Subject: Remote-controlled mulching mower for banks, with a snow blade

Hello,

We build groundskeeping machines and sell them to councils, road contractors and solar parks. Their crews still cut steep banks on foot with hand-held machines, and people slip. We want a remote-controlled tracked mulching mower, with a front blade so that it also earns its keep in winter. We expect to build 600 a year.

It has to pass a 950 mm gate, go under rails 600 mm above the ground and stand on a trailer bed 1,400 mm long, blade included. Our loading ramps limit it to 200 kg. With the cutter raised it should pass over stones 100 mm high.

It should cut at least 450 mm wide, at any height from 30 to 130 mm, set from the transmitter. It must work on banks of 30 degrees, travel at 3.5 km/h on the level, and do a four-hour shift where there is no mains. The blade must push with 1,100 N and lift 20 kg of snow. The cutter has to stand still during snow work.

The operator stands up to 100 m away. When he switches the cutter off it must stop within 3 seconds. If the signal is lost, or somebody presses a stop button on the machine, everything must stop.

The electrics are to be 24 V, to suit our customers' chargers and spares. Expect rain, wet grass, slush and work before dawn.

We are a sheet-steel and welding shop. We have no press tools, and all our welding is done by hand.

Regards,
Product manager, groundskeeping machines

**Design reasoning**

**1. Loads**
- I aim for 160 kg, which is 1,570 N. A 30° bank then pulls back with 785 N, and with 981 N at the 200 kg limit. The blade's 1,100 N is more, so snow work sizes the track drives.
- Wherever the deck stands, it must leave room for the drives inside a hull that passes the gate.

**2. Petrol for the cutter, electricity for the tracks**
- Cutter and tracks together load an engine with up to 11 N m at 3,000 rpm, or 3.5 kW. Four hours of that is 13.8 kWh: about 330 kg of lead-acid battery, or 90 kg of lithium at 150 Wh/kg. Both break the 200 kg limit once the rest is added.
- A purely mechanical drive needs two reversible, variable transmissions to steer. Two 24 V gearmotors do that directly.
- So a 196 cm³ engine turns the cutter and, by a V-belt, a 28 V, 50 A alternator (1.4 kW). Two 12 V, 24 Ah batteries in series cover the peaks.

**3. Triangular tracks with a high sprocket**
- Four wheels would touch wet grass in four small patches. The tracks lie on 2 × 610 × 100 mm, about 13 kPa.
- A low sprocket would put the motors, which reach 132 mm inward, into the cutting chamber. With the sprocket axis at 268 mm, the motor cans stay 54 mm above the raised deck plate.
- The end wheels are 160 mm across and the middle ones 132 mm, each on two sealed 6204 bearings. Forks with M12 rods tension the track.

**4. A frame that carries the overhang**
- The track's middle lies 82 mm outside the side plate. At peak torque the sprocket pulls with 138 N m / 0.104 m = 1,330 N, a moment of about 110 N m.
- Thicker side plates would add mass everywhere. I keep 4 mm S235 and weld two 6 mm ribs inside, beside each gearmotor. Outside, two gussets and a box-tube spacer join each track beam to its plate.

**5. Engine and cutter on one lifting deck**
- With the engine on the frame, its belt would have to follow the deck 133 mm down and 100 mm forward. On the deck, the cutter sits directly under the crankshaft.
- Four bell cranks keep the deck level. The engine stands between the rear pair, so each side has its own actuator, and a torsion tube between the front pair keeps the sides in step.
- At the 130 mm cut the skirt ends 119 mm above the ground, and stones can fly out under it. A rubber flap hangs behind the deck. In front hangs a curtain of two 5 mm rubber layers, slit into 40 mm strips that cover each other's slits. It is bolted to the nose panel, 54 mm ahead of the lowered deck, and ends 40 mm above the ground. Pressed back under the skirt, its strips end 15 mm short of the cutter. Flap and curtain each leave a gap of 322 - 280 = 42 mm to the track at both ends, where stones can still get out, as they can sideways between the track wheels, through the 74 - 27 = 47 mm under the beams.

**6. A cutter that stops alone**
- A cutter keyed to the crankshaft would turn during snow work and charging. An electromagnetic clutch-brake sits between them. Without current, springs brake the cutter while the engine runs on.
- The bar is 4 mm 42CrMo4, hardened. Half of it, 0.46 kg at a radius of 130 mm, pulls with 5.9 kN. On the 103 mm² beside the centre hole that is 57 MPa.

**7. Blade**
- The 800 mm blade is folded from 4 mm S355, on two 26 × 10 arms. One actuator hangs from a 30 mm box-tube bridge.
- At its rated 2,000 N the bridge sees 2,000 × 428 / 4 = 214 N m. The load lies oblique to the tube's faces, so its corner sees about 153 of S235's 235 MPa. With the twist from the pin's offset it is about 160; the lugs' welds need a fatigue check.

**8. Stops, wiring and light**
- Main switch, stop button and contactor coil are in series. The same circuit holds in a relay that lets the engine fire, through a contact that the radio signal keeps closed. A break in that series therefore stops engine, cutter and tracks.
- Looms follow the side plates' top edges. The deck's leads hang in one loop, long enough for its travel. Aerials sit outside the steel.
- Two 10 W spot lamps and two marker lamps face forward.

**9. What each drive needs and has**
- Tracks: 1,100 N / 2 × 0.104 m = 57 N m each, and 41 N m on the 30° bank, before rolling losses. The motor gives 3.18 N m × 30 × 0.9 = 86 N m, with 138 N m peak. The supplier must confirm its output bearings for the 1,330 N overhung load plus the track's pretension.
- Deck lift: about 37 kg, so 181 N a side. At the top, the worst place, the lever ratio is 205 / 65, so 570 N of 1,500 N.
- Blade, pushing with its edge on the ground: 1,100 N × 0.2 m / 0.164 m = 1,340 N, plus about 90 N for the blade's own weight, of 2,000 N. At the end of the stroke, 27 mm under the surface, it is 1,100 N × 0.227 m / 0.156 m = 1,600 N, with the weight about 1,700 N, which a 1,500 N actuator would miss. Lifting 20 kg of snow takes about 420 N.
- Cutter: the clutch holds 30 N m against the engine's peak of 12 N m, and slips in a strike.

**10. Bought parts**
Engine, alternator, clutch-brake, gearmotors, actuators, rubber tracks, batteries, controller, radio, bearings and fasteners.

**Making**
- Sheet and plate: S235 in 2, 3, 4 and 6 mm, S355 for the blade and its arms, laser-cut and folded on a press brake, so no press tools. Tabs and slots locate the hangers for hand welding.
- Tubes and bars: sawn and drilled.
- Wheels (cast steel) and sprockets (ductile iron): sand-cast with 2 to 4° of draft, machined only where they fit or run.
- Axles, spacers and pulleys: turned and zinc-plated.
- Weldments: powder-coated, with threads and journals masked.

**Assembly and service**
1. Weld and coat the frame, deck, cranks, bridge and blade.
2. Fit bushes, gearmotors and sprockets, then forks, wheels and axles.
3. Fit cranks and deck actuators. Work each track over with its forks drawn in, and tension it. Then bolt in the torsion tube.
4. Build the deck aside, raise it from below and pin it.
5. Fit batteries, electrics and looms, then covers, front curtain, lamps and blade.
- Track tension is set through windows in the beams. The belt comes off over the clutch once cutter and belt guard are off. The batteries lift out when lid and strap are off.

**Check against the brief**
- Gate, 950 mm: met, 853 mm over the axle bolts.
- Height, 600 mm: met, 530 mm over the lamp tubes' plugs.
- Length, 1,400 mm: met, 1,211 mm from aerial to blade.
- Mass, 200 kg: to be tested. The aim is 160 kg; my parts estimate is nearer 172 kg.
- Stones, 100 mm: met, 124 mm under the hull. Only the rubber rear flap and the front curtain hang lower there, and both yield.
- Cutting width, 450 mm: met, 500 mm.
- Cutting height, 30 to 130 mm: met, 20 to 153 mm, set by radio.
- Speed, 3.5 km/h: met, 100 rpm × 11 teeth × 60 mm = 4.0 km/h.
- 30° banks: torque met, 41 of 86 N m. Grip, tipping with the deck raised and the engine's oil supply are to be tested. First the suppliers must confirm that the engine gets oil at 30° and that each spring brake holds 51 N m, which a 200 kg machine needs.
- Push, 1,100 N: missed on snow. Drives and actuator have the force, down to the end of the stroke, but the push needs a grip of 0.7, which snow may not give. The blade must not be sold until the tracks have bolt-on steel crossbars that bite into the snow, proved by a pull test at 1,100 N on packed snow; they scratch paving. How they bolt to the track between its steel cores, and clear wheels and sprocket, has still to be worked out with its supplier. The model doesn't have them.
- Lifting 20 kg of snow: met, 420 of 2,000 N.
- Cutter still during snow work: met, the spring brake holds it.
- Cutter stop, 3 s: 0.0212 kg m² × 314 rad/s / 4 N m = 1.7 s, to be tested on every machine.
- Stop on lost signal or button: for the button met by the circuit, tested on every machine. A lost signal cuts only engine and cutter there; tracks and actuators rely on the receiver's fail-safe, whose settings must be fixed and proved.
- Range of 100 m, four-hour shift, weather and light: to be tested. Level mowing draws about 15 A for the tracks; long climbs drain the batteries, so a shift's charge and petrol must be calculated. The relay boards lie bare and need sealing.
- 24 V: met but for the starter, usually 12 V on engines this small; a 24 V one must be agreed with the maker. 600 a year without press tools: met for the steel pieces, but the hours of hand welding aren't worked out yet; the rubber flap, the curtain and the foam pads are cut on simple steel-rule dies.

Trade-offs I accept:
- The blade is 44 mm narrower than the tracks.
- At the lowest cut the deck's skirt is only 9 mm above the ground, and the deck does not float.
- The front curtain presses tall grass down before the cut.
Not accepted: mowing behind an unproved curtain. Before any machine is released for mowing, the front curtain must pass a thrown-stone test. The test must also cover the 42 mm gaps beside the tracks, in front and behind, and those under the beams; if stones get out there, the gaps must be closed.
Still open: the blade has no trip spring. Its load at a kerb must be worked out, and a spring added if arms, actuator or bridge can't bear it.

design.py (build123d, millimetres) builds the pieces and their assembly, and ends with product, the parts list, where each made piece names the folder of its shop programs. Its other words: bodies: what moves as one, the first standing still; joins: how the copies of a body hold; joints: a tree, each at 0 in the pose drawn; loops: pins that close a linkage; couples: gears, screws, belts and cables; rolls: how it runs on the floor; cables: drawn only; order: each copy with the way it comes from, and how far; show: about six seconds of the product at work; along: threaded on before the wire is fixed; digs: goes into the ground; yearly: how many are made in a year; spec: the ratings, loads, sizes and flows of such a product; drives: what moves each axis; tools: tool points with their payload. Part 1 of 4:

FILE: design.py
"""Remote-controlled tracked mulching mower with a front blade.

x points forward, y left and z up, from the ground under the middle axles. The deck and the blade stand raised.
"""

import math
from functools import cache

from build123d import *


SIDES = (-1, 1)  # right, left
SHEET, HEAVY, PLATE, LEVER, ARM = 2, 3, 4, 6, 10  # stock thicknesses
WIDE_BEND, HARD_BEND = 1.5, 2  # inside radii in thicknesses, for 6 mm and for stronger steels; the rest is bent on one thickness
CLEAR = {4: 4.5, 6: 6.6, 8: 9, 10: 11, 12: 13.5}  # clearance holes, ISO 273
CLINCH_HOLE, RIVET_HOLE = 8.75, 9  # for M6 self-clinching nuts and blind rivet nuts
PANEL_HOLE = 22.5  # for 22 mm controls, IEC 60947-5-1
THICK_WASHER, DRIVING_WASHER = (10.5, 28, 4), (8.4, 23, 4)  # DIN 6340, hardened: bore, diameter, thickness
AXLE_RING = (20, 28, 2)  # support ring, DIN 988
PLAY = 0.5  # between levers that swing past each other

# Hull
HALF = 290
INSIDE = HALF - PLATE
TAIL_X, TAIL_Z, BACK_X, BACK_Z, BULKHEAD_X, FLOOR_Z = -494, 362, -405, 465, -328, 180
SHOULDER_X0, SHOULDER_X1, SHOULDER_Z, SHOULDER_Y, SHOULDER_FOOT = 50, 331, 446, 218, 312
EAR_Z, KEEL_Z, NOSE_X, NOSE_Z0, NOSE_Z1 = 470, 124, 413, 219, 341
SIDE_OUTLINE = [(TAIL_X, 177, 3), (-385, 148, 10), (-372, KEEL_Z + 8, 8), (-340, KEEL_Z, 10), (280, KEEL_Z, 10), (392, 184, 10), (NOSE_X - 5, 215, 5),
                (NOSE_X - 5, 344, 2), (SHOULDER_X1, 370, 2), (SHOULDER_X1, SHOULDER_Z, 2), (313, SHOULDER_Z, 2), (286, EAR_Z, 3), (189, EAR_Z, 3),
                (164, SHOULDER_Z, 2), (44, SHOULDER_Z, 3), (3, 407, 3), (BULKHEAD_X, BACK_Z, 10), (BACK_X, BACK_Z, 3), (TAIL_X, TAIL_Z, 3)]
ENGINE_WINDOW = [(-78, 311, 16), (46, 311, 16), (46, 369, 16), (-78, 369, 16)]
ACTUATOR_WINDOW = [(92, 311, 8), (322, 311, 4), (307, 402, 9), (92, 410, 8), (92, 358, 10), (100, 348, 6), (100, 332, 6), (92, 322, 6)]
SWIRL, SWIRL_BLADES, SWIRL_EYE = (-409, 356), 8, 15
TIE_SLOT, TIE_SLOTS, TIE_PITCH, TIE_SLOPE, TIE_SLOT_SIZE, TIE_EDGE = (-228, 424), 8, 30, -10, (17, 9), 23.2
ARC_SLOT, ARC_SLOT_HOLE = [(-292, 396), (-294, 384), (-293, 372)], (-251, 381)
LEAD, TIE_EYE, TIE_EYE_D, TAB_X = 4, (304, 391), 8, 296  # the nose lamp's lead is tied to a hole in the shoulder's front tab
LEAD_HOLE, SPARE_HOLES, SHELF_SLOT, NOSE_SLOT = (333, 281), [(69, 340), (-253, 253)], (-70, 279), (372, 256)
SHOULDER_SCREWS, SHOULDER_TAB = [(68, 425), (321, 391)], 380
NOSE_SCREWS, CHEEK_HOLE = [(390, 326), (400, 280)], (396, 338)
NOSE_CHEEK = [(NOSE_X, NOSE_Z0), (NOSE_X, NOSE_Z1), (NOSE_X - 8, NOSE_Z1), (343, 361, 3), (331, 337, 3), (370, 313, 6), (377, NOSE_Z0, 4)]
NOSE_LAMP = (235, 296)  # y, z
CROSS_TUBE, TUBE_WALL = 40, 2
CROSS_TUBES = [(BULKHEAD_X - CROSS_TUBE / 2, FLOOR_Z - CROSS_TUBE / 2), (380, 240)]
RIBS, RIB_WIDTH, RIB_Z0, RIB_Z1 = (-262, -103), 22, KEEL_Z + 4, 385  # inside the side plate, behind and before the gearmotor
FLAP, FLAP_TOP, FLAP_STRIP, FLAP_BOLTS = (560, 142, 5), 172, (540, 20), (-240, -80, 80, 240)
CURTAIN_HEIGHT, CURTAIN_Z, SLIT, SLITS, SLIT_PITCH, SLIT_TOP = 203, 231, 1, 13, 40, -18  # the front curtain, the height of its bolts, and its knife slits, whose top is measured from the bolts
SOFT_CORNER = 5  # of the flap, the curtain and the foam pads
SPLASH_GAP, SPLASH_HALF, SPLASH_FLANGE, SPLASH_SCREWS = 7, 104, 36, (256, 56)  # its screws: y, and z from the vent's middle
HOOD_LINE = [(80, SHOULDER_Z + SHEET), (110, SHOULDER_Z + SHEET), (NOSE_X + SHEET, 345), (NOSE_X + SHEET, 319)]
HOOD_SCREW, HOOD_LIP_SCREW = (92, 248), (120, 329)  # x, y on top; y, z in front
HOOD_NOTCH = [(110, 146), (114, 146), (160, 120, 150), (245, 66, 75)]  # its left half
HOOD_VENTS = [[(167, -198, 2), (205, -198, 2), (248, -118, 2), (210, -118, 2)], [(280, -182, 2), (318, -182, 2), (376, -100, 2), (338, -100, 2)]]
LID_FRONT_SCREWS, LID_REAR_SCREWS = [(y, 438) for y in (-190, 0, 190)], [(y, 345) for y in (-190, 130)]  # y, z
LEDGE_Y, LEDGE_TOP, LEDGE_LAP = 152, -60, 15  # the tray's ledge for the breaker: its inner edge, its top on the slope, the lid's lap
GROMMET, GROMMET_HOLE, GROMMET_SLEEVE = (215, 400), 44, 12  # y, z

# Running gear
TRACK_Y, TRACK_WIDTH, TRACK_LINKS, TRACK_BAND, TRACK_CORD, TRACK_LUG, HORN = 372, 100, 32, 15, 13, 12, 31
TRACK_SEAM, TRACK_RIB = 1.5, 1  # how far the mould's seam and the ribs on the side walls stand proud
AXLE_Z, MIDDLE_Z, END_AXLES = 107, 93, (-310, 300)
END_R, MIDDLE_R = (z - TRACK_BAND - TRACK_LUG for z in (AXLE_Z, MIDDLE_Z))
RIM_WIDTH, RIM_DEPTH, WHEEL_WEB, WHEEL_HUB, WHEEL_HUB_WIDTH, WHEEL_LIP = 24, 9, 6, 62, 50, 42
BEARING_BORE, BEARING_D, BEARING_WIDTH, BEARING_SEAT = 20, 47, 14, 46.98  # 6204-2RS in an N7 seat, as the outer ring turns
CIRCLIP_GROOVE, CIRCLIP_WIDTH = 49.5, 1.85  # DIN 472, 47 mm
BEARING_GAP, SPACER, WIDE_SPACER, SPACER_D, SPACER_BORE, SPACER_EDGE = 11.7, 11.5, 17.8, 28, 20.3, 0.8
COLLAR, COLLAR_WIDTH, COLLAR_STEP = 45.8, 3, 1.5  # it centres the spacer between the bearings
BEARING_END = BEARING_GAP / 2 + BEARING_WIDTH
BEAM_WIDTH, BEAM_TOP, BEAM_R, BEAM_END, BEAM_SLOT = 84, 148, 33, 305, (248, 317)
AXLE_D, AXLE_HOLE, AXLE_TAP, AXLE_DRILL, AXLE_EDGE = 19.98, 20.4, 22, 27, 0.8
AXLE_LENGTH = BEAM_WIDTH + AXLE_RING[2]  # through both flanges and half into each ring, so that its bolts clamp beam, fork, spacers and inner rings
BEAM_WINDOW, WHEEL_SLOT, MIDDLE_SLOT, END_SLOT = (135, 175, 93, 10), 32, 100, 192
BEAM_SPACER = (540, TRACK_Y - BEAM_WIDTH / 2 - HALF, 20)
GUSSET, FRONT_GUSSET = (-56, 262), (131, 215)  # x, top
GUSSET_REACH = 404
FORK_WIDTH, FORK_HEIGHT, FORK_REACH, FORK_END, FORK_HOLE = BEAM_WIDTH - 2 * PLATE - 0.8, 40, 94, 20, 12.3
FORK_LINE = [(FORK_END, FORK_WIDTH / 2), (-FORK_REACH, FORK_WIDTH / 2), (-FORK_REACH, -FORK_WIDTH / 2), (FORK_END, -FORK_WIDTH / 2)]
TENSION_ROD, TENSION_PLATE_FOOT = 120, 84
SPROCKET, TEETH, ROOT_R, TIP_R, TOOTH_ROOT, TOOTH_TIP, TOOTH_PHASE = (-178, 268), 11, 91, 106, 21, 12, -6
SPROCKET_RIM, SPROCKET_WEB, SPROCKET_HUB, SPROCKET_HUB_WIDTH, WINDOW_PHASE = 20, 10, 50, 50, -10
WINDOW_R, WINDOW_SIDES = 68, [(31, -12), (80, -52), (80, 52), (31, 12)]
SHAFT, KEY, SPROCKET_KEY, ENGINE_KEY = 25, (8, 7, 3.3), 45, 56  # gearbox and engine shafts; key DIN 6885: width, height, depth in the hub
MOTOR_RISE, MOTOR_R, GEARBOX_R, MOTOR_FLANGE, GEARBOX_DEPTH, MOTOR_DEPTH = 62, 52, 38, 10, 34, 132
MOTOR_SCREWS, EAR_SCREWS = [(s * u, v) for u, v in ((57, 14), (29, -44)) for s in SIDES], [(s * 43, -27) for s in SIDES]
GEARBOX_SCREWS = [(s * 30, 41) for s in SIDES]
MOTOR_END, MOTOR_GLANDS, MOTOR_LOOM = 26, (45, 135), 18  # two cable entries, of which the front one is blanked
DRAFT = 2  # degrees, on the castings

# Deck lift
CRANKS, CRANK_Z = (291, 0), 295  # front, rear
CRANK_TOP, CRANK_END = (4, 66), (-205, -50)  # from the pivot
CRANK_SHAFT, CRANK_SPIGOT, SPIGOT_LENGTH, CRANK_SHAFT_END = 17.95, 16, LEVER + 5, 299
BOSS_D, BOSS_LENGTH, BOSS_BORE, BOSS_SPIGOT, BOSS_SEAT = 32, 42, 19, 22, 27
TORSION, TORSION_TUBE, TORSION_BOLTS = (0, -44), 30, (42, 110)  # the tube between the front cranks, from their pivot; its bolts, along their long arms
BUSH_BORE, BUSH_D, BUSH_PRESS, BUSH_FLANGE, BUSH_LIP, BUSH_LENGTH = 18, 24, 0.06, 30, 3, 28  # ISO 2795, s7 in an H7 seat
CRANK_OUT = INSIDE - BOSS_LENGTH - BUSH_LIP - PLAY
CRANK_IN = CRANK_OUT - LEVER
TORSION_HALF = CRANK_IN - LEVER
LINK_GAP, HANGER_TAB, HANGER_SLOT, TAB_PLAY = 2, 24, 3, 0.2  # the gap and the rear hangers' slot take up the scatter of the weldments
LINK_IN, TIE_IN = CRANK_IN - LINK_GAP - PLATE, CRANK_IN - PLAY - PLATE
PIN, PIN_SHANK, PIN_HOLE, PIN_HEAD, PIN_SPLIT, SHAFT_SPLIT = 10, 9.92, 10.3, (14, 3), 3.2, 4  # holes in welded lugs have more play than reamed ones
ACTUATOR_PIN, ACTUATOR_Y, EYE_WIDTH, ROD_D, DECK_STROKE = (90, 340), 264, 18, 20, 50
CHEEK_IN, CHEEK_WIDTH, CHEEK_LENGTH, CHEEK_TILT = 279, 28, 35, 10
LUG_OUT, LUG_WIDTH, LUG_BACK, LUG_SPAN = ACTUATOR_Y - EYE_WIDTH / 2 - PLAY, 28, 26, 48
EYE_SPACER, EYE_SPACER_D, EYE_SPACER_BORE = INSIDE - ACTUATOR_Y - EYE_WIDTH / 2 - PLAY, 16, PIN + 0.3
TIE_WIDTH = 28

# Deck
ENGINE_X, DECK_Z, DECK_R, SKIRT_R, SKIRT_HEIGHT = -9, 226, 268, 263, 80
DECK_CORNERS = [(-213, 222, 20), (-290, 148, 22)]
ENGINE_FEET, ENGINE_PILOT = 203, 80  # three M8 on the circle of vertical-shaft engines
SHAFT_SHOULDER, SHAFT_END, ALTERNATOR_END = 6, 66, 37  # under the mounting face
ALTERNATOR_X, ALTERNATOR_EARS, ALTERNATOR_SWING, ALTERNATOR_SHAFT, SMALL_KEY = -229, 72, (-7, 15), 17, (5, 5, 2.3)
PULLEY_D, SMALL_PULLEY_D, PULLEY_WIDTH, BELT_WIDTH, BELT_HEIGHT, GROOVE_DEPTH = 104, 60, 20, 9.7, 8, 11  # section SPZ, ISO 4183
GROOVE_ANGLE, SMALL_GROOVE_ANGLE = 38, 34  # ISO 4183, for datum diameters over 80 and up to 80
CLUTCH_D, CLUTCH_LENGTH, CLUTCH_SLEEVE, CLUTCH_GAP = 102, 43, 35, 1  # its length is from the pulley to the cutter
CLUTCH_DISC, CLUTCH_DISC_T, AIR_GAP = 96, 5, 0.4  # rotor and armature
HUB_FLANGE, HUB_FLANGE_T, HUB_PILOT, HUB_BOLTS, HUB_TAP = 88, 11, 40, 70, 10  # the clutch's output flange, with two M8
CLUTCH_TOP = CLUTCH_LENGTH - 2 * CLUTCH_GAP  # of its field, above the cutter
CLUTCH_SOCKET, CLUTCH_SOCKET_AT = (22, 16, 11), (-62, -22)  # its mouth faces back, between the belt's runs
CLUTCH_STOP_X, CLUTCH_STOP, CLUTCH_STOP_ROOT, CLUTCH_STOP_LENGTH, CLUTCH_ARM = -74, 16, 28, 32, 24
CLUTCH_LEAD, CLUTCH_LEAD_HOLE = (-120, -10), 14  # from the crankshaft
CUTTER, CUTTER_WIDTH, CUTTER_EDGE, CUTTER_BEVEL, CUTTER_LAND, CUTTER_WING, CUTTER_WING_ANGLE = 500, 56, 110, 30, 0.5, 20, 30
CUTTER_MIDDLE, CUTTER_HOLE = (90, 66), HUB_PILOT + 0.2  # it is wider round the clutch's pilot
CUTTER_BOLT = 9.525  # 3/8-24 UNF; it clamps the clutch's sleeve and the pulley to the crankshaft's shoulder
PULLEY_Z = DECK_Z - SHAFT_SHOULDER - PULLEY_WIDTH / 2
HUB_Z = PULLEY_Z - PULLEY_WIDTH / 2 - CLUTCH_LENGTH
CUT_Z = HUB_Z - PLATE
COVER_X0, COVER_X1, COVER_Y, COVER_Z, COVER_FOOT = -305, -160, 135, 412, 24
COVER_SCREWS = [(x, s * (COVER_Y + 14)) for s in SIDES for x in (-275, -190)]
COVER_SLOTS, COVER_SLOT_PITCH, COVER_SLOT_Z, COVER_LEAD, COVER_HOLE = 10, 11, 335, (-276, 385), 26
GUARD_R, GUARD_DEPTH, GUARD_FOOT, GUARD_FOOT_END, GUARD_EAR = 60, 36, 76, -168, 12  # the belt guard's inside, and its feet, from the crankshaft
GUARD_TAIL = [(-251, 52), (-258, 18)]  # it follows the skirt
GUARD_SCREWS = [(x, s * 80) for s in SIDES for x in (-140, 44)]
RUN_RELAY, RUN_RELAY_EAR = (-212, -110), 27
FUEL_CAP = (-104, 92)  # from the crankshaft
ENGINE_TERMINALS = {"starter": (-69, -100, 74), "solenoid": (-68, -108, 94), "magneto": (-74, -50, 100), "stop earth": (-78, -46, 72), "earth": (-74, 52, 70)}
SLACK, SLACK_R = (218, 325), 36  # y, z and radius of the loop in the deck's leads

# Blade
BLADE_WIDTH, BLADE_LINE = 800, [(586, 296), (606, 305), (671, 166), (702, 141)]
ARM_PIVOT, ARM_WIDTH, ARM_FOOT = (375, 200), 26, (123, 149)  # the foot is measured down the blade's back
SLEEVE_D, SLEEVE_BORE, SLEEVE_FLANGE, SLEEVE_LIP, SLEEVE_EDGE, ARM_HOLE = 13.9, 8.2, 20, 1.5, 0.3, 14
SLEEVE_LENGTH = SLEEVE_LIP + ARM + PLAY
ARM_Y = HALF + (SLEEVE_LIP + SLEEVE_LENGTH) / 2
BLADE_PIN, BLADE_EYE, BLADE_STROKE, FORK_GAP, EYE_R = (420, 410), (578, 283), 100, ROD_D + 4, 11
BLADE_DOWN = 82  # the stroke that sets the edge on the ground
BRIDGE, BRIDGE_TUBE, BRIDGE_HOLE, BRIDGE_SCREWS = (290, 425), 30, 31, [(215, 427), (262, 412), (318, 412)]  # the tube is to EN 10219
BRIDGE_PLATE = [(329, 404, 4), (329, SHOULDER_Z, 4), (204, SHOULDER_Z, 4), (204, 421, 4), (251, 404, 10)]
BRIDGE_LUG = [(266, 401, 4), (BLADE_PIN[0], BLADE_PIN[1] - EYE_R), (429, 416), (395, 465, 2), (376, 465, 2), (376, 451, 2), (266, 451, 4)]

# Lamps
LAMP_X0, LAMP_X1, LAMP_Y, LAMP_Z, LAMP_D, LAMP_WALL = 146, 339, 268, 504, 50, 2
LAMP_THREAD, LAMP_PITCH, LAMP_TAP, LAMP_BODY, LAMP_DEPTH = 48, 1.5, 14, 44, 36  # the lamp screws in, M48 x 1.5
BRACKET_X, BRACKET, BRACKET_SCREWS, BRACKET_SCREW_Z = 241, (96, 30, 20), 40, 459
POSTS, POST_D, POST_HOLE, POST_LENGTH = 29, 10, 10.2, 14

# Electrics
BAY_X, BAY_Z = (TAIL_X + 2 * SHEET + BULKHEAD_X - SHEET) / 2, FLOOR_Z + SHEET
BATTERY, BATTERY_POST = (77, 181, 170), (24, 72, 8)
STRAP_WIDTH, STRAP_SCREW, BATTERY_PAD = 40, 105, (40, 160, 4)
PAD_GAP = 3  # the strap's foam pads are squeezed by a quarter
WALL_PAD = PAD_GAP  # these only touch the batteries, which lift out once the strap is off
STRAP_HALF = [(BATTERY[1] / 2 + PAD_GAP, BATTERY[2] + PAD_GAP), (BATTERY[1] / 2 + PAD_GAP, 0), (STRAP_SCREW + 9, 0)]
STRAP_LINE = [(-y, z) for y, z in STRAP_HALF[::-1]] + STRAP_HALF
CONTROLLER_Y, CONTROLLER, CONTROLLER_EARS, BOARD_BOSS = -197, (140, 130, 62), 72, 6
BOARD, BOARD_HOLES, BOARDS = (84, 58, 1.6), (76, 50), [(26, -33), (26, 33)]
BOARD_PLUGS = {"supply": (-35, 8), "motor": (-35, -8), "pulse": (37, 0)}
FAN, RECEIVER = (-44, -32), (-44, 32)
CONTACTOR, CHARGE_FUSE, FOOT_SCREWS = (-384, 225), (-420, 140), 36
FUSE_BOX, FUSE_BOX_SCREWS = (145, 315), 18  # y, z on the bulkhead
PLUGS, PLUG_DEPTH = {"signal": (12, 10, 14), "motor": (20, 26, 26), "clutch": (12, 8, 14)}, 10  # width, depth, and height above the socket
PORT_BLOCK, POWER_STUDS = (47, 32, 30), [(-58, 73), (-36, 73)]
MOTOR_PORTS, SIGNAL_PORTS = [(35, 81), (58, 81)], [(-61, 88), (-46, 88), (-31, 88)]  # right and left; stop circuit, engine and lamps
SOCKETS, SOCKET = [(-165, 338), (-145, 338), (128, 400), (108, 400)], (16, 15, 24)  # y, z: right deck actuator, blade actuator, left deck actuator, lid
TAIL_AERIAL, NOSE_AERIAL, AERIAL_STUD = (-197, 305), (-150, 296), 14  # y, z
FUSES, NEGATIVE_BUS = (-19.5, -6.5, 6.5, 19.5), 26.5  # stop circuit, voltmeter, relay boards
BREAKER_Y, BREAKER_HOLE, BREAKER_SCREWS, BREAKER_DEPTH = 205, (37, 46), 34, 44
SWITCH_Y, METER_Y, STOP_Y = 105, 0, -130
TRANSMITTER, TRANSMITTER_SEAM, KNOB, KNOB_WAY = (-190, -42), 28, (65, 0, 56), (1, 0, 4)

X, Y, Z = Vector(1, 0, 0), Vector(0, 1, 0), Vector(0, 0, 1)
ON_BASE, UNDER = (Align.CENTER, Align.CENTER, Align.MIN), (Align.CENTER, Align.CENTER, Align.MAX)


def polar(centre, radius, angle):
    return centre[0] + radius * math.cos(math.radians(angle)), centre[1] + radius * math.sin(math.radians(angle))


def heading(p, q):
    return math.degrees(math.atan2(q[1] - p[1], q[0] - p[0]))


def toward(p, q, distance):
    return polar(p, distance, heading(p, q))


def rounded(corners):
    """A face with straight sides; a corner is (u, v), or (u, v, radius) where it is rounded."""
    with BuildSketch() as face:
        Polygon(*[c[:2] for c in corners], align=None)
        for u, v, radius in (c for c in corners if len(c) == 3):
            fillet(face.vertices().sort_by_distance((u, v, 0))[0], radius)
    return face.sketch


def folded(line, t, tightest=1):
    """The section of a folded sheet that lies to the left of the line, with an inside radius of so many thicknesses."""
    inside, outside = tightest * t, (tightest + 1) * t
    ways = [heading(p, q) for p, q in zip(line, line[1:])]
    near, far = [line[0]], [polar(line[0], t, ways[0] + 90)]
    for corner, before, after in zip(line[1:], ways, ways[1:]):
        turn = (after - before + 180) % 360 - 180
        near.append((*corner, outside if turn > 0 else inside))
        far.append((*polar(corner, t / math.cos(math.radians(turn / 2)), before + turn / 2 + 90), inside if turn > 0 else outside))
    return rounded(near + [line[-1], polar(line[-1], t, ways[-1] + 90)] + far[::-1])


def leaving(circles):
    """For a band round circles (u, v, radius), given anticlockwise: the angle at which it leaves each."""
    return [heading(a, b) - math.degrees(math.acos((a[2] - b[2]) / math.dist(a[:2], b[:2]))) for a, b in zip(circles, circles[1:] + circles[:1])]


def wrapped(circles, more=0):
    """The face that a band spans round such circles, each larger by more."""
    angles = leaving(circles)
    with BuildSketch() as face:
        with BuildLine():
            for k, (a, b) in enumerate(zip(circles[-1:] + circles, circles)):
                come, go = angles[k - 1], angles[k]
                Line(polar(a, a[2] + more, come), polar(b, b[2] + more, come))
                ThreePointArc(*[polar(b, b[2] + more, come + (go - come) % 360 * f) for f in (0, 0.5, 1)])
        make_face()
    return face.sketch


def turned(corners):
    """The half section (radius, z) of a round piece, for revolving about z."""
    return Plane.XZ * rounded(corners)


def sleeve(d, bore, z0, z1, edge=0.4):
    """The half section of a ring with its four edges broken."""
    a, b = bore / 2, d / 2
    return turned([(a + edge, z0), (b - edge, z0), (b, z0 + edge), (b, z1 - edge), (b - edge, z1), (a + edge, z1), (a, z1 - edge), (a, z0 + edge)])


def keyway(bore, key):
    """The section of a hub's keyway, along +x."""
    return rounded([(0, -key[0] / 2), (bore / 2 + key[2], -key[0] / 2), (bore / 2 + key[2], key[0] / 2), (0, key[0] / 2)])


def box_section(w, h):
    """The section of a cold-formed box tube."""
    with BuildSketch() as section:
        RectangleRounded(w, h, 2 * TUBE_WALL)
        RectangleRounded(w - 2 * TUBE_WALL, h - 2 * TUBE_WALL, TUBE_WALL, mode=Mode.SUBTRACT)
    return section.sketch


ROD_EYE = (CRANKS[0] + CRANK_TOP[0], CRANK_Z + CRANK_TOP[1])
DECK_ACTUATOR, BLADE_ACTUATOR = math.dist(ACTUATOR_PIN, ROD_EYE), math.dist(BLADE_PIN, BLADE_EYE)
HANGERS, HANGER_Z = [x + CRANK_END[0] for x in CRANKS], CRANK_Z + CRANK_END[1]
GEARBOX = [(0, 0, GEARBOX_R), (0, MOTOR_RISE, MOTOR_R)]
TRACK_WHEELS = [(*SPROCKET, ROOT_R), *[(x, AXLE_Z, END_R) for x in END_AXLES]]
LID_LINE = [(BULKHEAD_X + SHEET, 428), (BULKHEAD_X + SHEET, BACK_Z), (BACK_X, BACK_Z), (TAIL_X, TAIL_Z), (TAIL_X, 335)]
SLOPE = Plane(((BACK_X + TAIL_X) / 2, 0, (BACK_Z + TAIL_Z) / 2), x_dir=Y, z_dir=(TAIL_Z - BACK_Z, 0, BACK_X - TAIL_X))  # the lid's sloping face
FLOOR_SCREWS = {"strap": [(BAY_X, s * STRAP_SCREW) for s in SIDES], "controller": [(BAY_X, CONTROLLER_Y + s * CONTROLLER_EARS) for s in SIDES],
                "switchgear": [polar(centre, s * FOOT_SCREWS, angle) for centre, angle in ((CONTACTOR, 90), (CHARGE_FUSE, 0)) for s in SIDES]}
TORSION_HOLES = [toward((0, 0), CRANK_END, distance) for distance in TORSION_BOLTS]
FLAP_X, FLAP_BOLT_Z = CROSS_TUBES[0][0] - CROSS_TUBE / 2, CROSS_TUBES[0][1]
FLAP_MIDDLE = FLAP_TOP - FLAP_BOLT_Z - FLAP[1] / 2
ENGINE_BOLTS = [polar((0, 0), ENGINE_FEET / 2, a) for a in (0, 120, 240)]


# ---------------------------------------------------------------- frame


def swirl_blade():
    """One sickle of the vent in the side plate."""
    with BuildSketch() as blade:
        with BuildLine():
            ThreePointArc((10.4, 6), (14.5, 40), (-21, 63))
            Line((-21, 63), (-21.5, 61.5))
            ThreePointArc((-21.5, 61.5), (6, 39), (9, 7))
            Line((9, 7), (10.4, 6))
        make_face()
    return blade.sketch


@cache
def make_side_plate():
    with BuildPart() as plate:
        with BuildSketch(Plane.XZ):
            add(rounded(SIDE_OUTLINE))
            add([rounded(ENGINE_WINDOW), rounded(ACTUATOR_WINDOW)], mode=Mode.SUBTRACT)
            sickle, gearbox = swirl_blade(), wrapped(GEARBOX, PLAY)
            with Locations(SWIRL):
                Circle(SWIRL_EYE / 2, mode=Mode.SUBTRACT)
                with PolarLocations(0, SWIRL_BLADES):
                    add(sickle, mode=Mode.SUBTRACT)
            with Locations(*[polar(TIE_SLOT, k * TIE_PITCH, TIE_SLOPE) for k in range(TIE_SLOTS)]):
                SlotOverall(*TIE_SLOT_SIZE, rotation=TIE_SLOPE, mode=Mode.SUBTRACT)
            SlotArc(Edge.make_three_point_arc(*ARC_SLOT), 7, mode=Mode.SUBTRACT)
            with Locations(SHELF_SLOT):
                Rectangle(20, 5, mode=Mode.SUBTRACT)
            with Locations(NOSE_SLOT):
                Rectangle(PLATE, 9, mode=Mode.SUBTRACT)
            with Locations(SPROCKET):
                add(gearbox, mode=Mode.SUBTRACT)
                with Locations(*MOTOR_SCREWS):
                    Circle(CLEAR[8] / 2, mode=Mode.SUBTRACT)
            lamp_screws = [(BRACKET_X + s * BRACKET_SCREWS, BRACKET_SCREW_Z) for s in SIDES]
            for d, places in ((CLEAR[6], [*SHOULDER_SCREWS, *NOSE_SCREWS, *lamp_screws, ARC_SLOT_HOLE]), (CLEAR[8], [ARM_PIVOT, *SPARE_HOLES]), (PIN_HOLE, [ACTUATOR_PIN]),
                              (19, [LEAD_HOLE]), (BOSS_SPIGOT + TAB_PLAY, [(x, CRANK_Z) for x in CRANKS])):
                with Locations(*places):
                    Circle(d / 2, mode=Mode.SUBTRACT)
        extrude(amount=PLATE / 2, both=True)
    return plate.part


@cache
def make_cross_tube():
    with BuildPart() as tube:
        extrude(Plane.XZ * box_section(CROSS_TUBE, CROSS_TUBE), amount=INSIDE, both=True)
        with Locations(*[Plane((-CROSS_TUBE / 2, y, 0), z_dir=-X) for y in FLAP_BOLTS]):  # in the front tube they are vents
            Hole(RIVET_HOLE / 2, TUBE_WALL)
    return tube.part


@cache
def make_side_rib():
    """It takes the overhung sprocket's moment from the gearmotor down to the beam."""
    edge = INSIDE - RIB_WIDTH
    with BuildPart() as rib:
        extrude(Plane.YZ * rounded([(INSIDE, RIB_Z0), (INSIDE, RIB_Z1), (INSIDE - LEVER, RIB_Z1), (edge, RIB_Z1 - 70, 20), (edge, RIB_Z0, 6)]), amount=LEVER / 2, both=True)
    return rib.part


@cache
def make_splash_wall():
    """What comes in by the vent or the lid's side seam runs down behind it to a drain; the air passes under it. Turned over, it serves the left side."""
    back, front, face = TAIL_X + 2 * SHEET, BULKHEAD_X - SHEET, SPLASH_GAP - INSIDE
    half = [(front, SPLASH_HALF), (BACK_X + 3, SPLASH_HALF, 3)]
    with BuildPart() as wall:
        extrude(folded([(back, face), (front, face), (front, face + SPLASH_FLANGE)], SHEET), amount=SPLASH_HALF, both=True)
        extrude(Plane.XZ * rounded([*half, (back, 0, 10), *[(x, -z, *r) for x, z, *r in half[::-1]]]), amount=INSIDE, mode=Mode.INTERSECT)
        with Locations(*[Plane((front, -SPLASH_SCREWS[0], s * SPLASH_SCREWS[1]), z_dir=X) for s in SIDES]):
            Hole(CLINCH_HOLE / 2, SHEET)
    return wall.part


@cache
def make_rear_flap():
    """It keeps feet out and stones in. It lies flat, with its bolt holes on the y axis and its free edge at -x."""
    width, height, t = FLAP
    with BuildPart() as flap:
        with BuildSketch():
            with Locations((FLAP_MIDDLE, 0)):
                RectangleRounded(height, width, SOFT_CORNER)
            with Locations(*[(0, y) for y in FLAP_BOLTS]):
                Circle(CLEAR[6] / 2, mode=Mode.SUBTRACT)
        extrude(amount=t)
    return flap.part


@cache
def make_front_curtain():
    """It lies as the rear flap does. Its slits are off the middle, so that two of them, one turned round, cover each other's."""
    with BuildPart() as curtain:
        with BuildSketch():
            with Locations((FLAP_TOP - FLAP_BOLT_Z - CURTAIN_HEIGHT / 2, 0)):
                RectangleRounded(CURTAIN_HEIGHT, FLAP[0], SOFT_CORNER)
            with Locations(*[(0, y) for y in FLAP_BOLTS]):
                Circle(CLEAR[6] / 2, mode=Mode.SUBTRACT)
            with Locations(*[(SLIT_TOP, SLIT_PITCH * (k - (SLITS - 1) / 2 + 0.25)) for k in range(SLITS)]):
                Rectangle(CURTAIN_HEIGHT, SLIT, align=(Align.MAX, Align.CENTER), mode=Mode.SUBTRACT)
        extrude(amount=FLAP[2])
    return curtain.part


@cache
def make_flap_strip():
    with BuildPart() as strip:
        Box(*FLAP_STRIP[::-1], HEAVY, align=ON_BASE)
        with Locations(*[(0, y, HEAVY) for y in FLAP_BOLTS]):
            Hole(CLEAR[6] / 2, HEAVY)
    return strip.part


@cache
def make_bulkhead():
    top = BACK_Z - 2 * SHEET
    with BuildPart() as wall:
        with BuildSketch(Plane.YZ):
            add(rounded([(-INSIDE, FLOOR_Z), (INSIDE, FLOOR_Z), (INSIDE, top), (-INSIDE, top)]))
            with Locations(*[(s * GROMMET[0], GROMMET[1]) for s in SIDES]):
                Circle(GROMMET_HOLE / 2, mode=Mode.SUBTRACT)
            with Locations(*LID_FRONT_SCREWS):
                Circle(CLINCH_HOLE / 2, mode=Mode.SUBTRACT)
            with Locations((0, SWIRL[1])):
                with GridLocations(*[2 * v for v in SPLASH_SCREWS], 2, 2):
                    Circle(CLEAR[6] / 2, mode=Mode.SUBTRACT)
            with Locations(*[(FUSE_BOX[0], FUSE_BOX[1] + s * FUSE_BOX_SCREWS) for s in SIDES]):
                Circle(CLEAR[4] / 2, mode=Mode.SUBTRACT)
        extrude(amount=-SHEET)
    return wall.part


@cache
def make_rear_tray():
    """Floor and back of the battery bay. A ledge under the lid's slope carries the breaker, so that no battery cable moves with the lid."""
    back, ledge = TAIL_X + SHEET, SLOPE.offset(-SHEET)
    top = ledge.from_local_coords((0, LEDGE_TOP))
    knee = top + ledge.y_dir * (back - top.X) / ledge.y_dir.X
    with BuildPart() as tray:
        extrude(Plane.XZ * folded([(top.X, top.Z), (back, knee.Z), (back, FLOOR_Z), (BULKHEAD_X - SHEET, FLOOR_Z)], SHEET), amount=INSIDE, both=True)
        with BuildSketch(Plane.YZ.offset(back)):
            add(rounded([(-INSIDE, TAIL_Z - 8), (LEDGE_Y, TAIL_Z - 8, 3), (LEDGE_Y, BACK_Z), (-INSIDE, BACK_Z)]))
        extrude(amount=BACK_X - TAIL_X, mode=Mode.SUBTRACT)
        with BuildSketch(ledge):
            with Locations((BREAKER_Y, 0)):
                RectangleRounded(*BREAKER_HOLE, 1)
                with Locations((0, -BREAKER_SCREWS), (0, BREAKER_SCREWS)):
                    Circle(CLEAR[4] / 2)
        extrude(amount=-SHEET, mode=Mode.SUBTRACT)
        with BuildSketch(Plane.XY.offset(FLOOR_Z)):
            with Locations(*sum(FLOOR_SCREWS.values(), [])):
                Circle(CLINCH_HOLE / 2)
            with Locations(*[(BAY_X - 62, s * y) for s in SIDES for y in (110, INSIDE - 9)]):
                Circle(4)  # drains
        extrude(amount=SHEET, mode=Mode.SUBTRACT)
        with BuildSketch(Plane.YZ.offset(back)):
            with Locations(*LID_REAR_SCREWS):
                Circle(CLINCH_HOLE / 2)
            with Locations(TAIL_AERIAL):
                Circle(PANEL_HOLE / 2)
        extrude(amount=SHEET, mode=Mode.SUBTRACT)
    return tray.part


@cache
def make_beam_spacer():
    with BuildPart() as tube:
        extrude(Plane.YZ * box_section(*BEAM_SPACER[1:]), amount=BEAM_SPACER[0] / 2, both=True)
    return tube.part


@cache
def make_track_beam():
    """A channel, open downward; its outer flange is at -y."""
    half, foot = BEAM_WIDTH / 2, AXLE_Z - BEAM_R
    x0, x1, sill, reach = BEAM_WINDOW
    with BuildPart() as beam:
        extrude(Plane.YZ * folded([(half, foot), (half, BEAM_TOP), (-half, BEAM_TOP), (-half, foot)], PLATE), amount=BEAM_END + BEAM_R, both=True)
        with BuildSketch(Plane.XZ):
            with Locations((0, AXLE_Z)):
                SlotCenterToCenter(2 * BEAM_END, 2 * BEAM_R)
                Rectangle(2 * BEAM_END - 4, BEAM_TOP - AXLE_Z, align=(Align.CENTER, Align.MIN))
            with Locations(*[(s * sum(BEAM_SLOT) / 2, AXLE_Z) for s in SIDES]):
                SlotCenterToCenter(BEAM_SLOT[1] - BEAM_SLOT[0], AXLE_HOLE, mode=Mode.SUBTRACT)
            with Locations((0, MIDDLE_Z)):
                Circle(AXLE_HOLE / 2, mode=Mode.SUBTRACT)
        extrude(amount=half, both=True, mode=Mode.INTERSECT)
        with BuildSketch(Plane.XY.offset(BEAM_TOP)):
            RectangleRounded(MIDDLE_SLOT, WHEEL_SLOT, 6)
            with Locations(*[(s * BEAM_END, 0) for s in SIDES]):
                RectangleRounded(2 * (BEAM_END - END_SLOT), WHEEL_SLOT, 4)
        extrude(amount=-PLATE, mode=Mode.SUBTRACT)
        with BuildSketch(Plane.XZ.offset(reach)):  # spanner windows for the tension nuts
            with Locations(*[(s * (x0 + x1) / 2, BEAM_TOP) for s in SIDES]):
                RectangleRounded(x1 - x0, 2 * (BEAM_TOP - sill), 4)
        extrude(amount=half, mode=Mode.SUBTRACT)
    return beam.part


def gusset(top):
    with BuildPart() as plate:
        outline = [(HALF, BEAM_TOP), (GUSSET_REACH, BEAM_TOP), (GUSSET_REACH, BEAM_TOP + LEVER), (HALF + 2 * LEVER, top, 4), (HALF, top)]
        extrude(Plane.YZ * rounded(outline), amount=LEVER / 2, both=True)
    return plate.part


@cache
def make_gusset():
    return gusset(GUSSET[1])


@cache
def make_front_gusset():
    return gusset(FRONT_GUSSET[1])


@cache
def make_tension_plate():
    half, top, low, corner = BEAM_WIDTH / 2 - PLATE - 0.2, BEAM_TOP - PLATE - AXLE_Z, TENSION_PLATE_FOOT - AXLE_Z, PLATE + 1
    with BuildPart() as plate:
        with BuildSketch(Plane.YZ):
            add(rounded([(-half, low), (half, low), (half, top - corner), (half - corner, top), (corner - half, top), (-half, top - corner)]))
            Circle(CLEAR[12] / 2, mode=Mode.SUBTRACT)
        extrude(amount=LEVER / 2, both=True)
    return plate.part


@cache
def make_crank_boss():
    """The bush goes in at z = 0; the spigot locates it in the side plate."""
    r, seat, bore, spigot, end = BOSS_D / 2, BUSH_D / 2, BOSS_BORE / 2, BOSS_SPIGOT / 2, BOSS_LENGTH + PLATE
    with BuildPart() as boss:
        revolve(turned([(seat + 0.6, 0), (r - 0.4, 0), (r, 0.4), (r, BOSS_LENGTH), (spigot, BOSS_LENGTH), (spigot, end - 0.4), (spigot - 0.4, end),
                        (bore + 0.4, end), (bore, end - 0.4), (bore, BOSS_SEAT), (seat, BOSS_SEAT), (seat, 0.6)]), Axis.Z)
    return boss.part


@cache
def make_actuator_lug():
    """A stirrup round the actuator's rear eye. The pin hole is at the origin of its face z = 0, and both legs reach up to the side plate."""
    height, half = INSIDE - LUG_OUT, LUG_SPAN / 2
    with BuildPart() as lug:
        extrude(Plane.YZ.offset(-LUG_BACK) * folded([(-half, height), (-half, -PLATE), (half, -PLATE), (half, height)], PLATE), amount=LUG_WIDTH)
        Cylinder(EYE_R, PLATE, align=UNDER)
        Hole(PIN_HOLE / 2, PLATE)
    return lug.part


# ---------------------------------------------------------------- covers


def shoulder():
    """The left cover over the deck actuator."""
    with BuildPart() as cover:
        extrude(Plane.YZ.offset(SHOULDER_X0) * folded([(INSIDE, SHOULDER_TAB), (INSIDE, SHOULDER_Z), (SHOULDER_Y, SHOULDER_Z), (SHOULDER_Y, SHOULDER_FOOT)], HEAVY), amount=SHOULDER_X1 - SHOULDER_X0)
        with BuildSketch(Plane.XZ.offset(-INSIDE)):
            add(rounded([(SHOULDER_X0, SHOULDER_TAB), (TAB_X + TIE_EYE_D, SHOULDER_TAB), (TAB_X, SHOULDER_TAB + 6), (TAB_X, 414, 5), (SHOULDER_X0, 414)]))
            with Locations(TIE_EYE):
                Circle(TIE_EYE_D / 2)
            with Locations(*SHOULDER_SCREWS):
                Circle(CLINCH_HOLE / 2)
        extrude(amount=HEAVY, mode=Mode.SUBTRACT)
        with BuildSketch(Plane.XZ.offset(-SHOULDER_Y)):
            with Locations(*BRIDGE_SCREWS):
                Circle(CLINCH_HOLE / 2)
        extrude(amount=-HEAVY, mode=Mode.SUBTRACT)
        with Locations((*HOOD_SCREW, SHOULDER_Z)):
            Hole(CLINCH_HOLE / 2, HEAVY)
    return cover.part


@cache
def make_left_shoulder():
    return shoulder()


@cache
def make_right_shoulder():
    with BuildPart() as cover:
        mirror(shoulder(), Plane.XZ)
    return cover.part


@cache
def make_shoulder_wall():
    """It closes the shoulder's front, and takes the bridge's load to the front screw."""
    half, top, corner = (INSIDE - SHOULDER_Y) / 2 - HEAVY, SHOULDER_Z - HEAVY, HEAVY + 1
    with BuildPart() as wall:
        with BuildSketch(Plane.YZ):
            add(rounded([(-half, SHOULDER_TAB), (half, SHOULDER_TAB), (half, top - corner), (half - corner, top), (corner - half, top), (-half, top - corner)]))
        extrude(amount=-HEAVY)
    return wall.part


@cache
def make_nose_panel():
    half = HALF + SHEET
    with BuildPart() as nose:
        extrude(Plane.XY.offset(NOSE_Z0) * folded([(SHOULDER_X1, -half), (NOSE_X, -half), (NOSE_X, half), (SHOULDER_X1, half)], SHEET), amount=SHOULDER_Z - NOSE_Z0)
        with BuildSketch(Plane.XZ):
            add(rounded(NOSE_CHEEK))
            with Locations(*NOSE_SCREWS):
                Circle(CLEAR[6] / 2, mode=Mode.SUBTRACT)
            with Locations(CHEEK_HOLE):
                Circle(1.5, mode=Mode.SUBTRACT)
        extrude(amount=half, both=True, mode=Mode.INTERSECT)
        with BuildSketch(Plane.YZ.offset(NOSE_X)):
            for d, (y, z) in ((PANEL_HOLE, NOSE_LAMP), (CLINCH_HOLE, HOOD_LIP_SCREW)):
                with Locations((-y, z), (y, z)):
                    Circle(d / 2)
            with Locations(*[(y, CURTAIN_Z) for y in FLAP_BOLTS]):
                Circle(CLINCH_HOLE / 2)
            with Locations(NOSE_AERIAL):
                Circle(PANEL_HOLE / 2)
        extrude(amount=-SHEET, mode=Mode.SUBTRACT)
    return nose.part


@cache
def make_hood():
    (x0, top), (x1, _), front = HOOD_LINE[:3]
    slope = Plane((x1, 0, top), x_dir=(front[0] - x1, 0, front[1] - top), z_dir=(top - front[1], 0, front[0] - x1))
    on_slope = lambda corners: rounded([((x - x1) / slope.x_dir.X, *rest) for x, *rest in corners])
    waist, wing, wide = SHOULDER_Y - SHEET, HOOD_SCREW[1] + 14, HALF + SHEET
    with BuildPart() as hood:
        extrude(Plane.XZ * folded(HOOD_LINE[::-1], SHEET), amount=wide, both=True)
        with BuildSketch(Plane.XY.offset(top)):  # the strip that lies on the shoulders
            for s in SIDES:
                add(rounded([(x0, s * wing), (x1 - 5, s * wing, 3), (x1 - 5, s * waist, 2), (x1 + 5, s * waist), (x1 + 5, s * wide), (x0, s * wide)]))
                with Locations((HOOD_SCREW[0], s * HOOD_SCREW[1])):
                    Circle(CLEAR[6] / 2)
            Rectangle(2 * (x1 + SHEET), 2 * HOOD_NOTCH[0][1])
        extrude(amount=-10, mode=Mode.SUBTRACT)
        with BuildSketch(slope):
            for s in SIDES:
                add(on_slope([(x1, s * waist), (SHOULDER_X1 + 3, s * waist, 2), (SHOULDER_X1 + 3, s * wide), (x1, s * wide)]))
            notch = [(x, -y, *r) for x, y, *r in HOOD_NOTCH] + HOOD_NOTCH[::-1]
            add([on_slope(corners) for corners in (notch, *HOOD_VENTS)])
        extrude(amount=-2 * SHEET, mode=Mode.SUBTRACT)
        with BuildSketch(Plane.YZ.offset(front[0])):
            with Locations(*[(s * HOOD_LIP_SCREW[0], HOOD_LIP_SCREW[1]) for s in SIDES]):
                Circle(CLEAR[6] / 2)
        extrude(amount=-SHEET, mode=Mode.SUBTRACT)
    return hood.part


@cache
def make_rear_lid():
    with BuildPart() as lid:
        extrude(Plane.XZ * folded(LID_LINE, SHEET), amount=INSIDE - 1, both=True)
        for x, screws in ((BULKHEAD_X, LID_FRONT_SCREWS), (TAIL_X, LID_REAR_SCREWS)):
            with BuildSketch(Plane.YZ.offset(x)):
                with Locations(*screws):
                    Circle(CLEAR[6] / 2)
            extrude(amount=SHEET, mode=Mode.SUBTRACT)
        with BuildSketch(SLOPE):
            with Locations(*[(y, 0) for y in (SWITCH_Y, METER_Y, STOP_Y)]):
                Circle(PANEL_HOLE / 2)
            y, v = LEDGE_Y + LEDGE_LAP, LEDGE_TOP + LEDGE_LAP  # it is notched round the breaker
            add(rounded([(y, v, 5), (HALF, v), (HALF, 100), (y, 100)]))
        extrude(amount=-30, mode=Mode.SUBTRACT)
    return lid.part


def foam_pad(t):
    with BuildPart() as pad:
        with BuildSketch():
            RectangleRounded(*BATTERY_PAD[:2], SOFT_CORNER)
        extrude(amount=t)
    return pad.part


@cache
def make_battery_pad():
    return foam_pad(BATTERY_PAD[2])


@cache
def make_wall_pad():
    return foam_pad(WALL_PAD)


@cache
def make_battery_strap():
    with BuildPart() as strap:
        extrude(Plane.YZ * folded(STRAP_LINE, SHEET), amount=STRAP_WIDTH / 2, both=True)
        with Locations((0, -STRAP_SCREW, SHEET), (0, STRAP_SCREW, SHEET)):
            Hole(CLEAR[6] / 2, SHEET)
    return strap.part


# ---------------------------------------------------------------- running gear


def wheel_section(radius, stock=0):
    """The half section of a bottom wheel as cast, with stock on the tread and the hub's faces."""
    lean = math.tan(math.radians(DRAFT))
    hub, end, rim, web, inner = WHEEL_HUB / 2, WHEEL_HUB_WIDTH / 2 + stock, RIM_WIDTH / 2, WHEEL_WEB / 2, radius - RIM_DEPTH
    tread = [(radius + stock, rim, 2)] if stock else [(radius - 2, rim), (radius, rim - 2)]
    half = [(0, end), (hub - (end - web) * lean, end), (hub, web, 4), (inner - 2, web, 4), (inner, rim, 2), *tread]
    return half + [(radius + stock + rim * lean, 0)] * bool(stock) + [(r, -z, *rest) for r, z, *rest in half[::-1]]


def wheel(radius):
    end, seat, lip = WHEEL_HUB_WIDTH / 2, BEARING_SEAT / 2, WHEEL_LIP / 2
    with BuildPart() as body:
        revolve(turned(wheel_section(radius)), Axis.Z)
        revolve(turned([(0, -end), (lip, -end), (lip, -BEARING_END), (seat, -BEARING_END), (seat, end - 0.6), (seat + 0.6, end), (0, end)]), Axis.Z, mode=Mode.SUBTRACT)
        with Locations((0, 0, BEARING_END)):
            Cylinder(CIRCLIP_GROOVE / 2, CIRCLIP_WIDTH, align=ON_BASE, mode=Mode.SUBTRACT)
    return body.part


@cache
def make_end_wheel():
    return wheel(END_R)


@cache
def make_middle_wheel():
    return wheel(MIDDLE_R)


def sprocket_casting(stock=0):
    """The sprocket as cast, with stock on the hub's faces."""
    lean = math.tan(math.radians(DRAFT))
    hub, end, rim, web = SPROCKET_HUB / 2, SPROCKET_HUB_WIDTH / 2 + stock, SPROCKET_RIM / 2, SPROCKET_WEB / 2
    half = [(0, end), (hub - (end - web) * lean, end), (hub, web, 4), (ROOT_R - 15, web, 3), (ROOT_R - 12, rim, 2), (ROOT_R - rim * lean, rim, 2)]
    flare = (TOOTH_ROOT - TOOTH_TIP) / 2 / (TIP_R - ROOT_R)
    foot = TOOTH_ROOT / 2 + 5 * flare
    tooth = rounded([(ROOT_R - 5, -foot), (TIP_R, -TOOTH_TIP / 2, 3), (TIP_R, TOOTH_TIP / 2, 3), (ROOT_R - 5, foot)])
    with BuildSketch() as window:
        Polygon(*WINDOW_SIDES, align=None)
        Circle(WINDOW_R, mode=Mode.INTERSECT)
        fillet(window.vertices().filter_by(lambda v: abs(v.Y) > 1), 8)
    with BuildPart() as casting:
        revolve(turned([*half, (ROOT_R, 0), *[(r, -z, *rest) for r, z, *rest in half[::-1]]]), Axis.Z)
        for k in range(TEETH):
            extrude(Rot(0, 0, 360 * k / TEETH) * tooth, amount=rim - 1, both=True, taper=DRAFT)
        for k in range(4):
            extrude(Rot(0, 0, WINDOW_PHASE + 90 * k) * window.sketch, amount=rim, both=True, taper=-2 * DRAFT, mode=Mode.SUBTRACT)
    return casting.part


@cache
def make_sprocket():
    end, bore = SPROCKET_HUB_WIDTH / 2, SHAFT / 2
    with BuildPart() as sprocket:
        add(sprocket_casting())
        revolve(turned([(0, -end), (bore + 0.6, -end), (bore, 0.6 - end), (bore, end - 0.6), (bore + 0.6, end), (0, end)]), Axis.Z, mode=Mode.SUBTRACT)
        extrude(keyway(SHAFT, KEY), amount=end, both=True, mode=Mode.SUBTRACT)
    return sprocket.part


@cache
def make_axle():
    end, r, point = AXLE_LENGTH / 2, AXLE_D / 2, 4.25 / math.tan(math.radians(70))
    half = [(0, end - AXLE_DRILL - point), (4.25, end - AXLE_DRILL), (4.25, end - AXLE_TAP), (5, end - AXLE_TAP), (5, end), (r - AXLE_EDGE, end), (r, end - AXLE_EDGE)]
    with BuildPart() as axle:
        revolve(turned(half + [(u, -z) for u, z in half[::-1]]), Axis.Z)
    return axle.part


def spacer(d, bore, length, edge=0.3):
    with BuildPart() as ring:
        revolve(sleeve(d, bore, -length / 2, length / 2, edge), Axis.Z)
    return ring.part

@cache
def make_bearing_spacer():
    low = COLLAR_STEP - BEARING_GAP / 2
    with BuildPart() as ring:
        revolve(sleeve(SPACER_D, SPACER_BORE, -BEARING_GAP / 2, BEARING_GAP / 2, SPACER_EDGE), Axis.Z)
        revolve(turned([(SPACER_D / 2 - 1, low), (COLLAR / 2, low), (COLLAR / 2, low + COLLAR_WIDTH), (SPACER_D / 2 - 1, low + COLLAR_WIDTH)]), Axis.Z)
    return ring.part


@cache
def make_wheel_spacer():
    return spacer(SPACER_D, SPACER_BORE, SPACER, SPACER_EDGE)


@cache
def make_wide_spacer():
    return spacer(SPACER_D, SPACER_BORE, WIDE_SPACER, SPACER_EDGE)


@cache
def make_fork():
    """Its axle is at the origin, its back at -x."""
    with BuildPart() as fork:
        extrude(folded(FORK_LINE, LEVER, WIDE_BEND), amount=FORK_HEIGHT / 2, both=True)
        with Locations(Plane.XZ):
            Hole(AXLE_HOLE / 2, FORK_WIDTH)
        with Locations(Plane.YZ.offset(LEVER - FORK_REACH)):
            Hole(FORK_HOLE / 2, LEVER)
    return fork.part


def track_links():
    """Where each link of the track lies on its inner face, and the angle of its outward normal."""
    angles, runs = leaving(TRACK_WHEELS), []
    for k, (a, b) in enumerate(zip(TRACK_WHEELS, TRACK_WHEELS[1:] + TRACK_WHEELS[:1])):
        come, go = angles[k - 1], angles[k]
        start, end = polar(a, a[2], go), polar(b, b[2], go)
        runs.append((math.radians((go - come) % 360) * (a[2] + TRACK_CORD), lambda s, a=a, come=come: (polar(a, a[2], turn := come + math.degrees(s / (a[2] + TRACK_CORD))), turn)))
        runs.append((math.dist(start, end), lambda s, start=start, go=go: (polar(start, s, go + 90), go)))
    loop = sum(length for length, _ in runs)
    first = math.radians((TOOTH_PHASE + 3 * 360 / TEETH - angles[-1]) % 360) * (ROOT_R + TRACK_CORD)  # the hole that the top tooth is in
    places = []
    for k in range(2 * TRACK_LINKS):
        s = (first + k * loop / TRACK_LINKS / 2) % loop
        for length, place in runs:
            if 0 <= s < length:
                places.append(place(s))
            s -= length
    return places[0::2], places[1::2]


@cache
def make_track():
    half, sunk = TRACK_WIDTH / 2, 5
    with BuildPart() as link:  # x along the track, y across, z outward from the inner face
        for s in SIDES:
            tread = [(2, half - 2), (26, half - 2), (26, 36), (4, 2), (-24, 2), (-24, 22), (2, 38)]
            crown = [(9, half - 2), (19, half - 2), (19, 38), (0, 7), (-18, 7), (-18, 19), (9, 36)]
            loft([Pos(0, 0, z) * rounded([(u, s * v) for u, v in corners]) for z, corners in ((TRACK_BAND - sunk, tread), (TRACK_BAND + TRACK_LUG, crown))], ruled=True)
            loft([Pos(0, s * y, z) * rounded([(-u, -v), (u, -v), (u, v), (-u, v)]) for y, z, u, v in ((22.5, sunk, 12, 8.5), (21, -HORN, 5, 4))], ruled=True)
            side = Plane.XZ.offset(-s * half)  # the lug runs on down the side wall, with a fan of grooves
            extrude(side * rounded([(-2, 3), (30, 3), (20, TRACK_BAND + TRACK_LUG - 1), (8, TRACK_BAND + TRACK_LUG - 1)]), amount=3, dir=-s * Y)
            with BuildSketch(side):
                for u in SIDES:
                    with Locations((14 + 4 * u, TRACK_BAND)):
                        Rectangle(1, 2 * TRACK_BAND, rotation=10 * u)
            extrude(amount=1.5, dir=-s * Y, mode=Mode.SUBTRACT)
    holes, links = ([Plane((u, 0, v), x_dir=(-math.sin(t := math.radians(a)), 0, math.cos(t)), z_dir=(math.cos(t), 0, math.sin(t))) for (u, v), a in places] for places in track_links())
    with BuildPart() as track:
        for thickness, width in ((TRACK_BAND, TRACK_WIDTH - 2 * TRACK_RIB), (TRACK_BAND + TRACK_SEAM, TRACK_SEAM)):
            with BuildSketch(Plane.XZ):
                add(wrapped(TRACK_WHEELS, thickness))
                add(wrapped(TRACK_WHEELS), mode=Mode.SUBTRACT)
            extrude(amount=width / 2, both=True)
        with Locations(*links):
            add(link.part)
        with Locations(*holes):
            Box(TOOTH_ROOT + 4, SPROCKET_RIM + 2, 2 * (TRACK_BAND + TRACK_LUG + 4), mode=Mode.SUBTRACT)
    return track.part


GLAND_SEATS = [Plane((*polar((0, MOTOR_RISE), MOTOR_R - 1, a), MOTOR_END / 2 - MOTOR_DEPTH), z_dir=polar((0, 0), 1, a)) for a in MOTOR_GLANDS]
SHAFT_SEAT = TRACK_Y - SPROCKET_HUB_WIDTH / 2 - HALF  # from the side plate to the sprocket's hub


@cache
def make_gearmotor():
    """The output is at the origin, +z outward from the side plate's face, the motor above it at +y."""
    with BuildPart() as unit:
        with BuildSketch():
            add(wrapped(GEARBOX, 7))
            for u, v in MOTOR_SCREWS:
                add(wrapped([(u, v, 10), (u / 2, v / 2 + 6, 24)]))
            for low, ear in zip(MOTOR_SCREWS[2:], EAR_SCREWS):
                add(wrapped([(*low, 10), (*ear, 8)]))
        extrude(amount=MOTOR_FLANGE)
        extrude(wrapped(GEARBOX), amount=-GEARBOX_DEPTH)
        revolve(turned([(0, MOTOR_FLANGE), (30, MOTOR_FLANGE), (25, SHAFT_SEAT - 14, 3), (0, SHAFT_SEAT - 14)]), Axis.Z)
        add(Pos(0, MOTOR_RISE) * motor_can())
        with Locations(*[(u, v, MOTOR_FLANGE) for u, v in MOTOR_SCREWS]):
            CounterBoreHole(CLEAR[8] / 2, 7, 5, MOTOR_FLANGE)
        with BuildSketch(Plane.XY.offset(MOTOR_FLANGE)):  # the cover's own socket screws, sunk flush
            with Locations(*[polar((0, MOTOR_RISE), MOTOR_R, a) for a in (30, 90, 150)], *GEARBOX_SCREWS, *EAR_SCREWS):
                Circle(5)
                Circle(4.25, mode=Mode.SUBTRACT)
                RegularPolygon(2, 6, major_radius=False)
        extrude(amount=-3, mode=Mode.SUBTRACT)
        with Locations(*GLAND_SEATS):
            Cylinder(MOTOR_LOOM / 2 + 2, 10, align=UNDER)
        with Locations((0, 0, SHAFT_SEAT - 14)):
            Hole(16.05, 40)
    return unit.part


def motor_can():
    r = MOTOR_R - 2
    with BuildPart() as can:
        revolve(turned([(0, -GEARBOX_DEPTH), (r, -GEARBOX_DEPTH), (r, MOTOR_END - MOTOR_DEPTH), (r - 5, MOTOR_END - MOTOR_DEPTH), (r - 5, -MOTOR_DEPTH, 6), (0, -MOTOR_DEPTH)]), Axis.Z)
    return can.part


def keyseat(shaft, key, length):
    """The room for a key in its shaft, along z on the side +x."""
    with BuildPart() as seat:
        with BuildSketch(Plane.YZ.offset(shaft / 2 + key[2] - 0.3 - key[1])):
            SlotOverall(length, key[0], rotation=90)
        extrude(amount=key[1])
    return seat.part


@cache
def make_key(shaft, key, length):
    return keyseat(shaft, key, length)


@cache
def make_gearmotor_shaft():
    """Its origin is the middle of the sprocket's seat."""
    end, r = SPROCKET_HUB_WIDTH / 2, SHAFT / 2 - 0.01
    with BuildPart() as shaft:
        revolve(turned([(0, -end - 53), (16, -end - 53), (16, -end), (r, -end), (r, end - 1.5), (r - 0.5, end - 1), (8, end - 1), (8, end + 23), (7, end + 24), (0, end + 24)]), Axis.Z)
        add(keyseat(SHAFT, KEY, SPROCKET_KEY), mode=Mode.SUBTRACT)
    return shaft.part


# ---------------------------------------------------------------- deck lift


@cache
def make_crank():
    with BuildPart() as crank:
        with BuildSketch(Plane.XZ):
            add([wrapped([(0, 0, 23), (*CRANK_TOP, 16)]), wrapped([(0, 0, 20), (*CRANK_END, 15)])])
            Circle(CRANK_SPIGOT / 2 + 0.1, mode=Mode.SUBTRACT)
            with Locations(CRANK_TOP, CRANK_END):
                Circle(PIN / 2, mode=Mode.SUBTRACT)
            with Locations(*TORSION_HOLES):
                Circle(CLEAR[8] / 2, mode=Mode.SUBTRACT)
        extrude(amount=LEVER / 2, both=True)
    return crank.part


@cache
def make_torsion_tube():
    """It keeps the two sides of the lift in step."""
    with BuildPart() as tube:
        extrude(Plane.XZ * box_section(TORSION_TUBE, TORSION_TUBE), amount=TORSION_HALF, both=True)
    return tube.part


@cache
def make_torsion_plate():
    """The crank's pivot is at the origin."""
    with BuildPart() as plate:
        with BuildSketch(Plane.XZ):
            add(wrapped([(*TORSION, 25), *[(*hole, 13) for hole in TORSION_HOLES]]))
            with Locations(*TORSION_HOLES, TORSION):  # the last vents the tube
                Circle(CLEAR[8] / 2, mode=Mode.SUBTRACT)
        extrude(amount=LEVER / 2, both=True)
    return plate.part


SHAFT_LENGTH, SHAFT_HOLE = CRANK_SHAFT_END - CRANK_OUT, HALF + PLAY + SHAFT_SPLIT / 2 - CRANK_OUT


@cache
def make_crank_shaft():
    """The shoulder that lies on the crank is at z = 0."""
    r, spigot, back = CRANK_SHAFT / 2, CRANK_SPIGOT / 2, -SPIGOT_LENGTH
    with BuildPart() as shaft:
        revolve(turned([(0, back), (spigot - 0.5, back), (spigot, back + 0.5), (spigot, 0), (r, 0), (r, SHAFT_LENGTH - 1), (r - 1, SHAFT_LENGTH), (0, SHAFT_LENGTH)]), Axis.Z)
        with Locations((0, 0, SHAFT_HOLE)):
            Cylinder(SHAFT_SPLIT / 2, 2 * r, rotation=(0, 90, 0), mode=Mode.SUBTRACT)
    return shaft.part


@cache
def make_clevis_cheek():
    """The pin hole is at the origin of its face z = 0; at -x its foot reaches up to the crank."""
    height, half = CHEEK_IN - CRANK_OUT, CHEEK_WIDTH / 2
    with BuildPart() as cheek:
        extrude(Plane.XZ * folded([(-CHEEK_LENGTH, height), (-CHEEK_LENGTH, -LEVER), (half, -LEVER)], LEVER, WIDE_BEND), amount=half, both=True)
        with BuildSketch():
            Circle(half)
            Rectangle(CHEEK_LENGTH, CHEEK_WIDTH, align=(Align.MAX, Align.CENTER))
            Circle(PIN_HOLE / 2, mode=Mode.SUBTRACT)
        extrude(amount=height, both=True, mode=Mode.INTERSECT)
    return cheek.part


@cache
def make_tie_bar():
    span = CRANKS[0] - CRANKS[1]
    with BuildPart() as bar:
        with BuildSketch(Plane.XZ):
            SlotCenterToCenter(span, TIE_WIDTH)
            with GridLocations(span, 0, 2, 1):
                Circle(PIN / 2, mode=Mode.SUBTRACT)
        extrude(amount=PLATE / 2, both=True)
    return bar.part


@cache
def make_eye_spacer():
    return spacer(EYE_SPACER_D, EYE_SPACER_BORE, EYE_SPACER)


ACTUATORS = {"deck": dict(case=(12, 32), rise=37, motor=(36, 108), tube=(28, 34), collar=11, flutes=(9,), boot=0, nose=DECK_ACTUATOR - DECK_STROKE - 12, length=DECK_ACTUATOR),
             "blade": dict(case=(13, 35), rise=41, motor=(42, 133), tube=(30, 33), collar=0, flutes=(-7, 7), boot=60, nose=BLADE_ACTUATOR - 13, length=BLADE_ACTUATOR)}
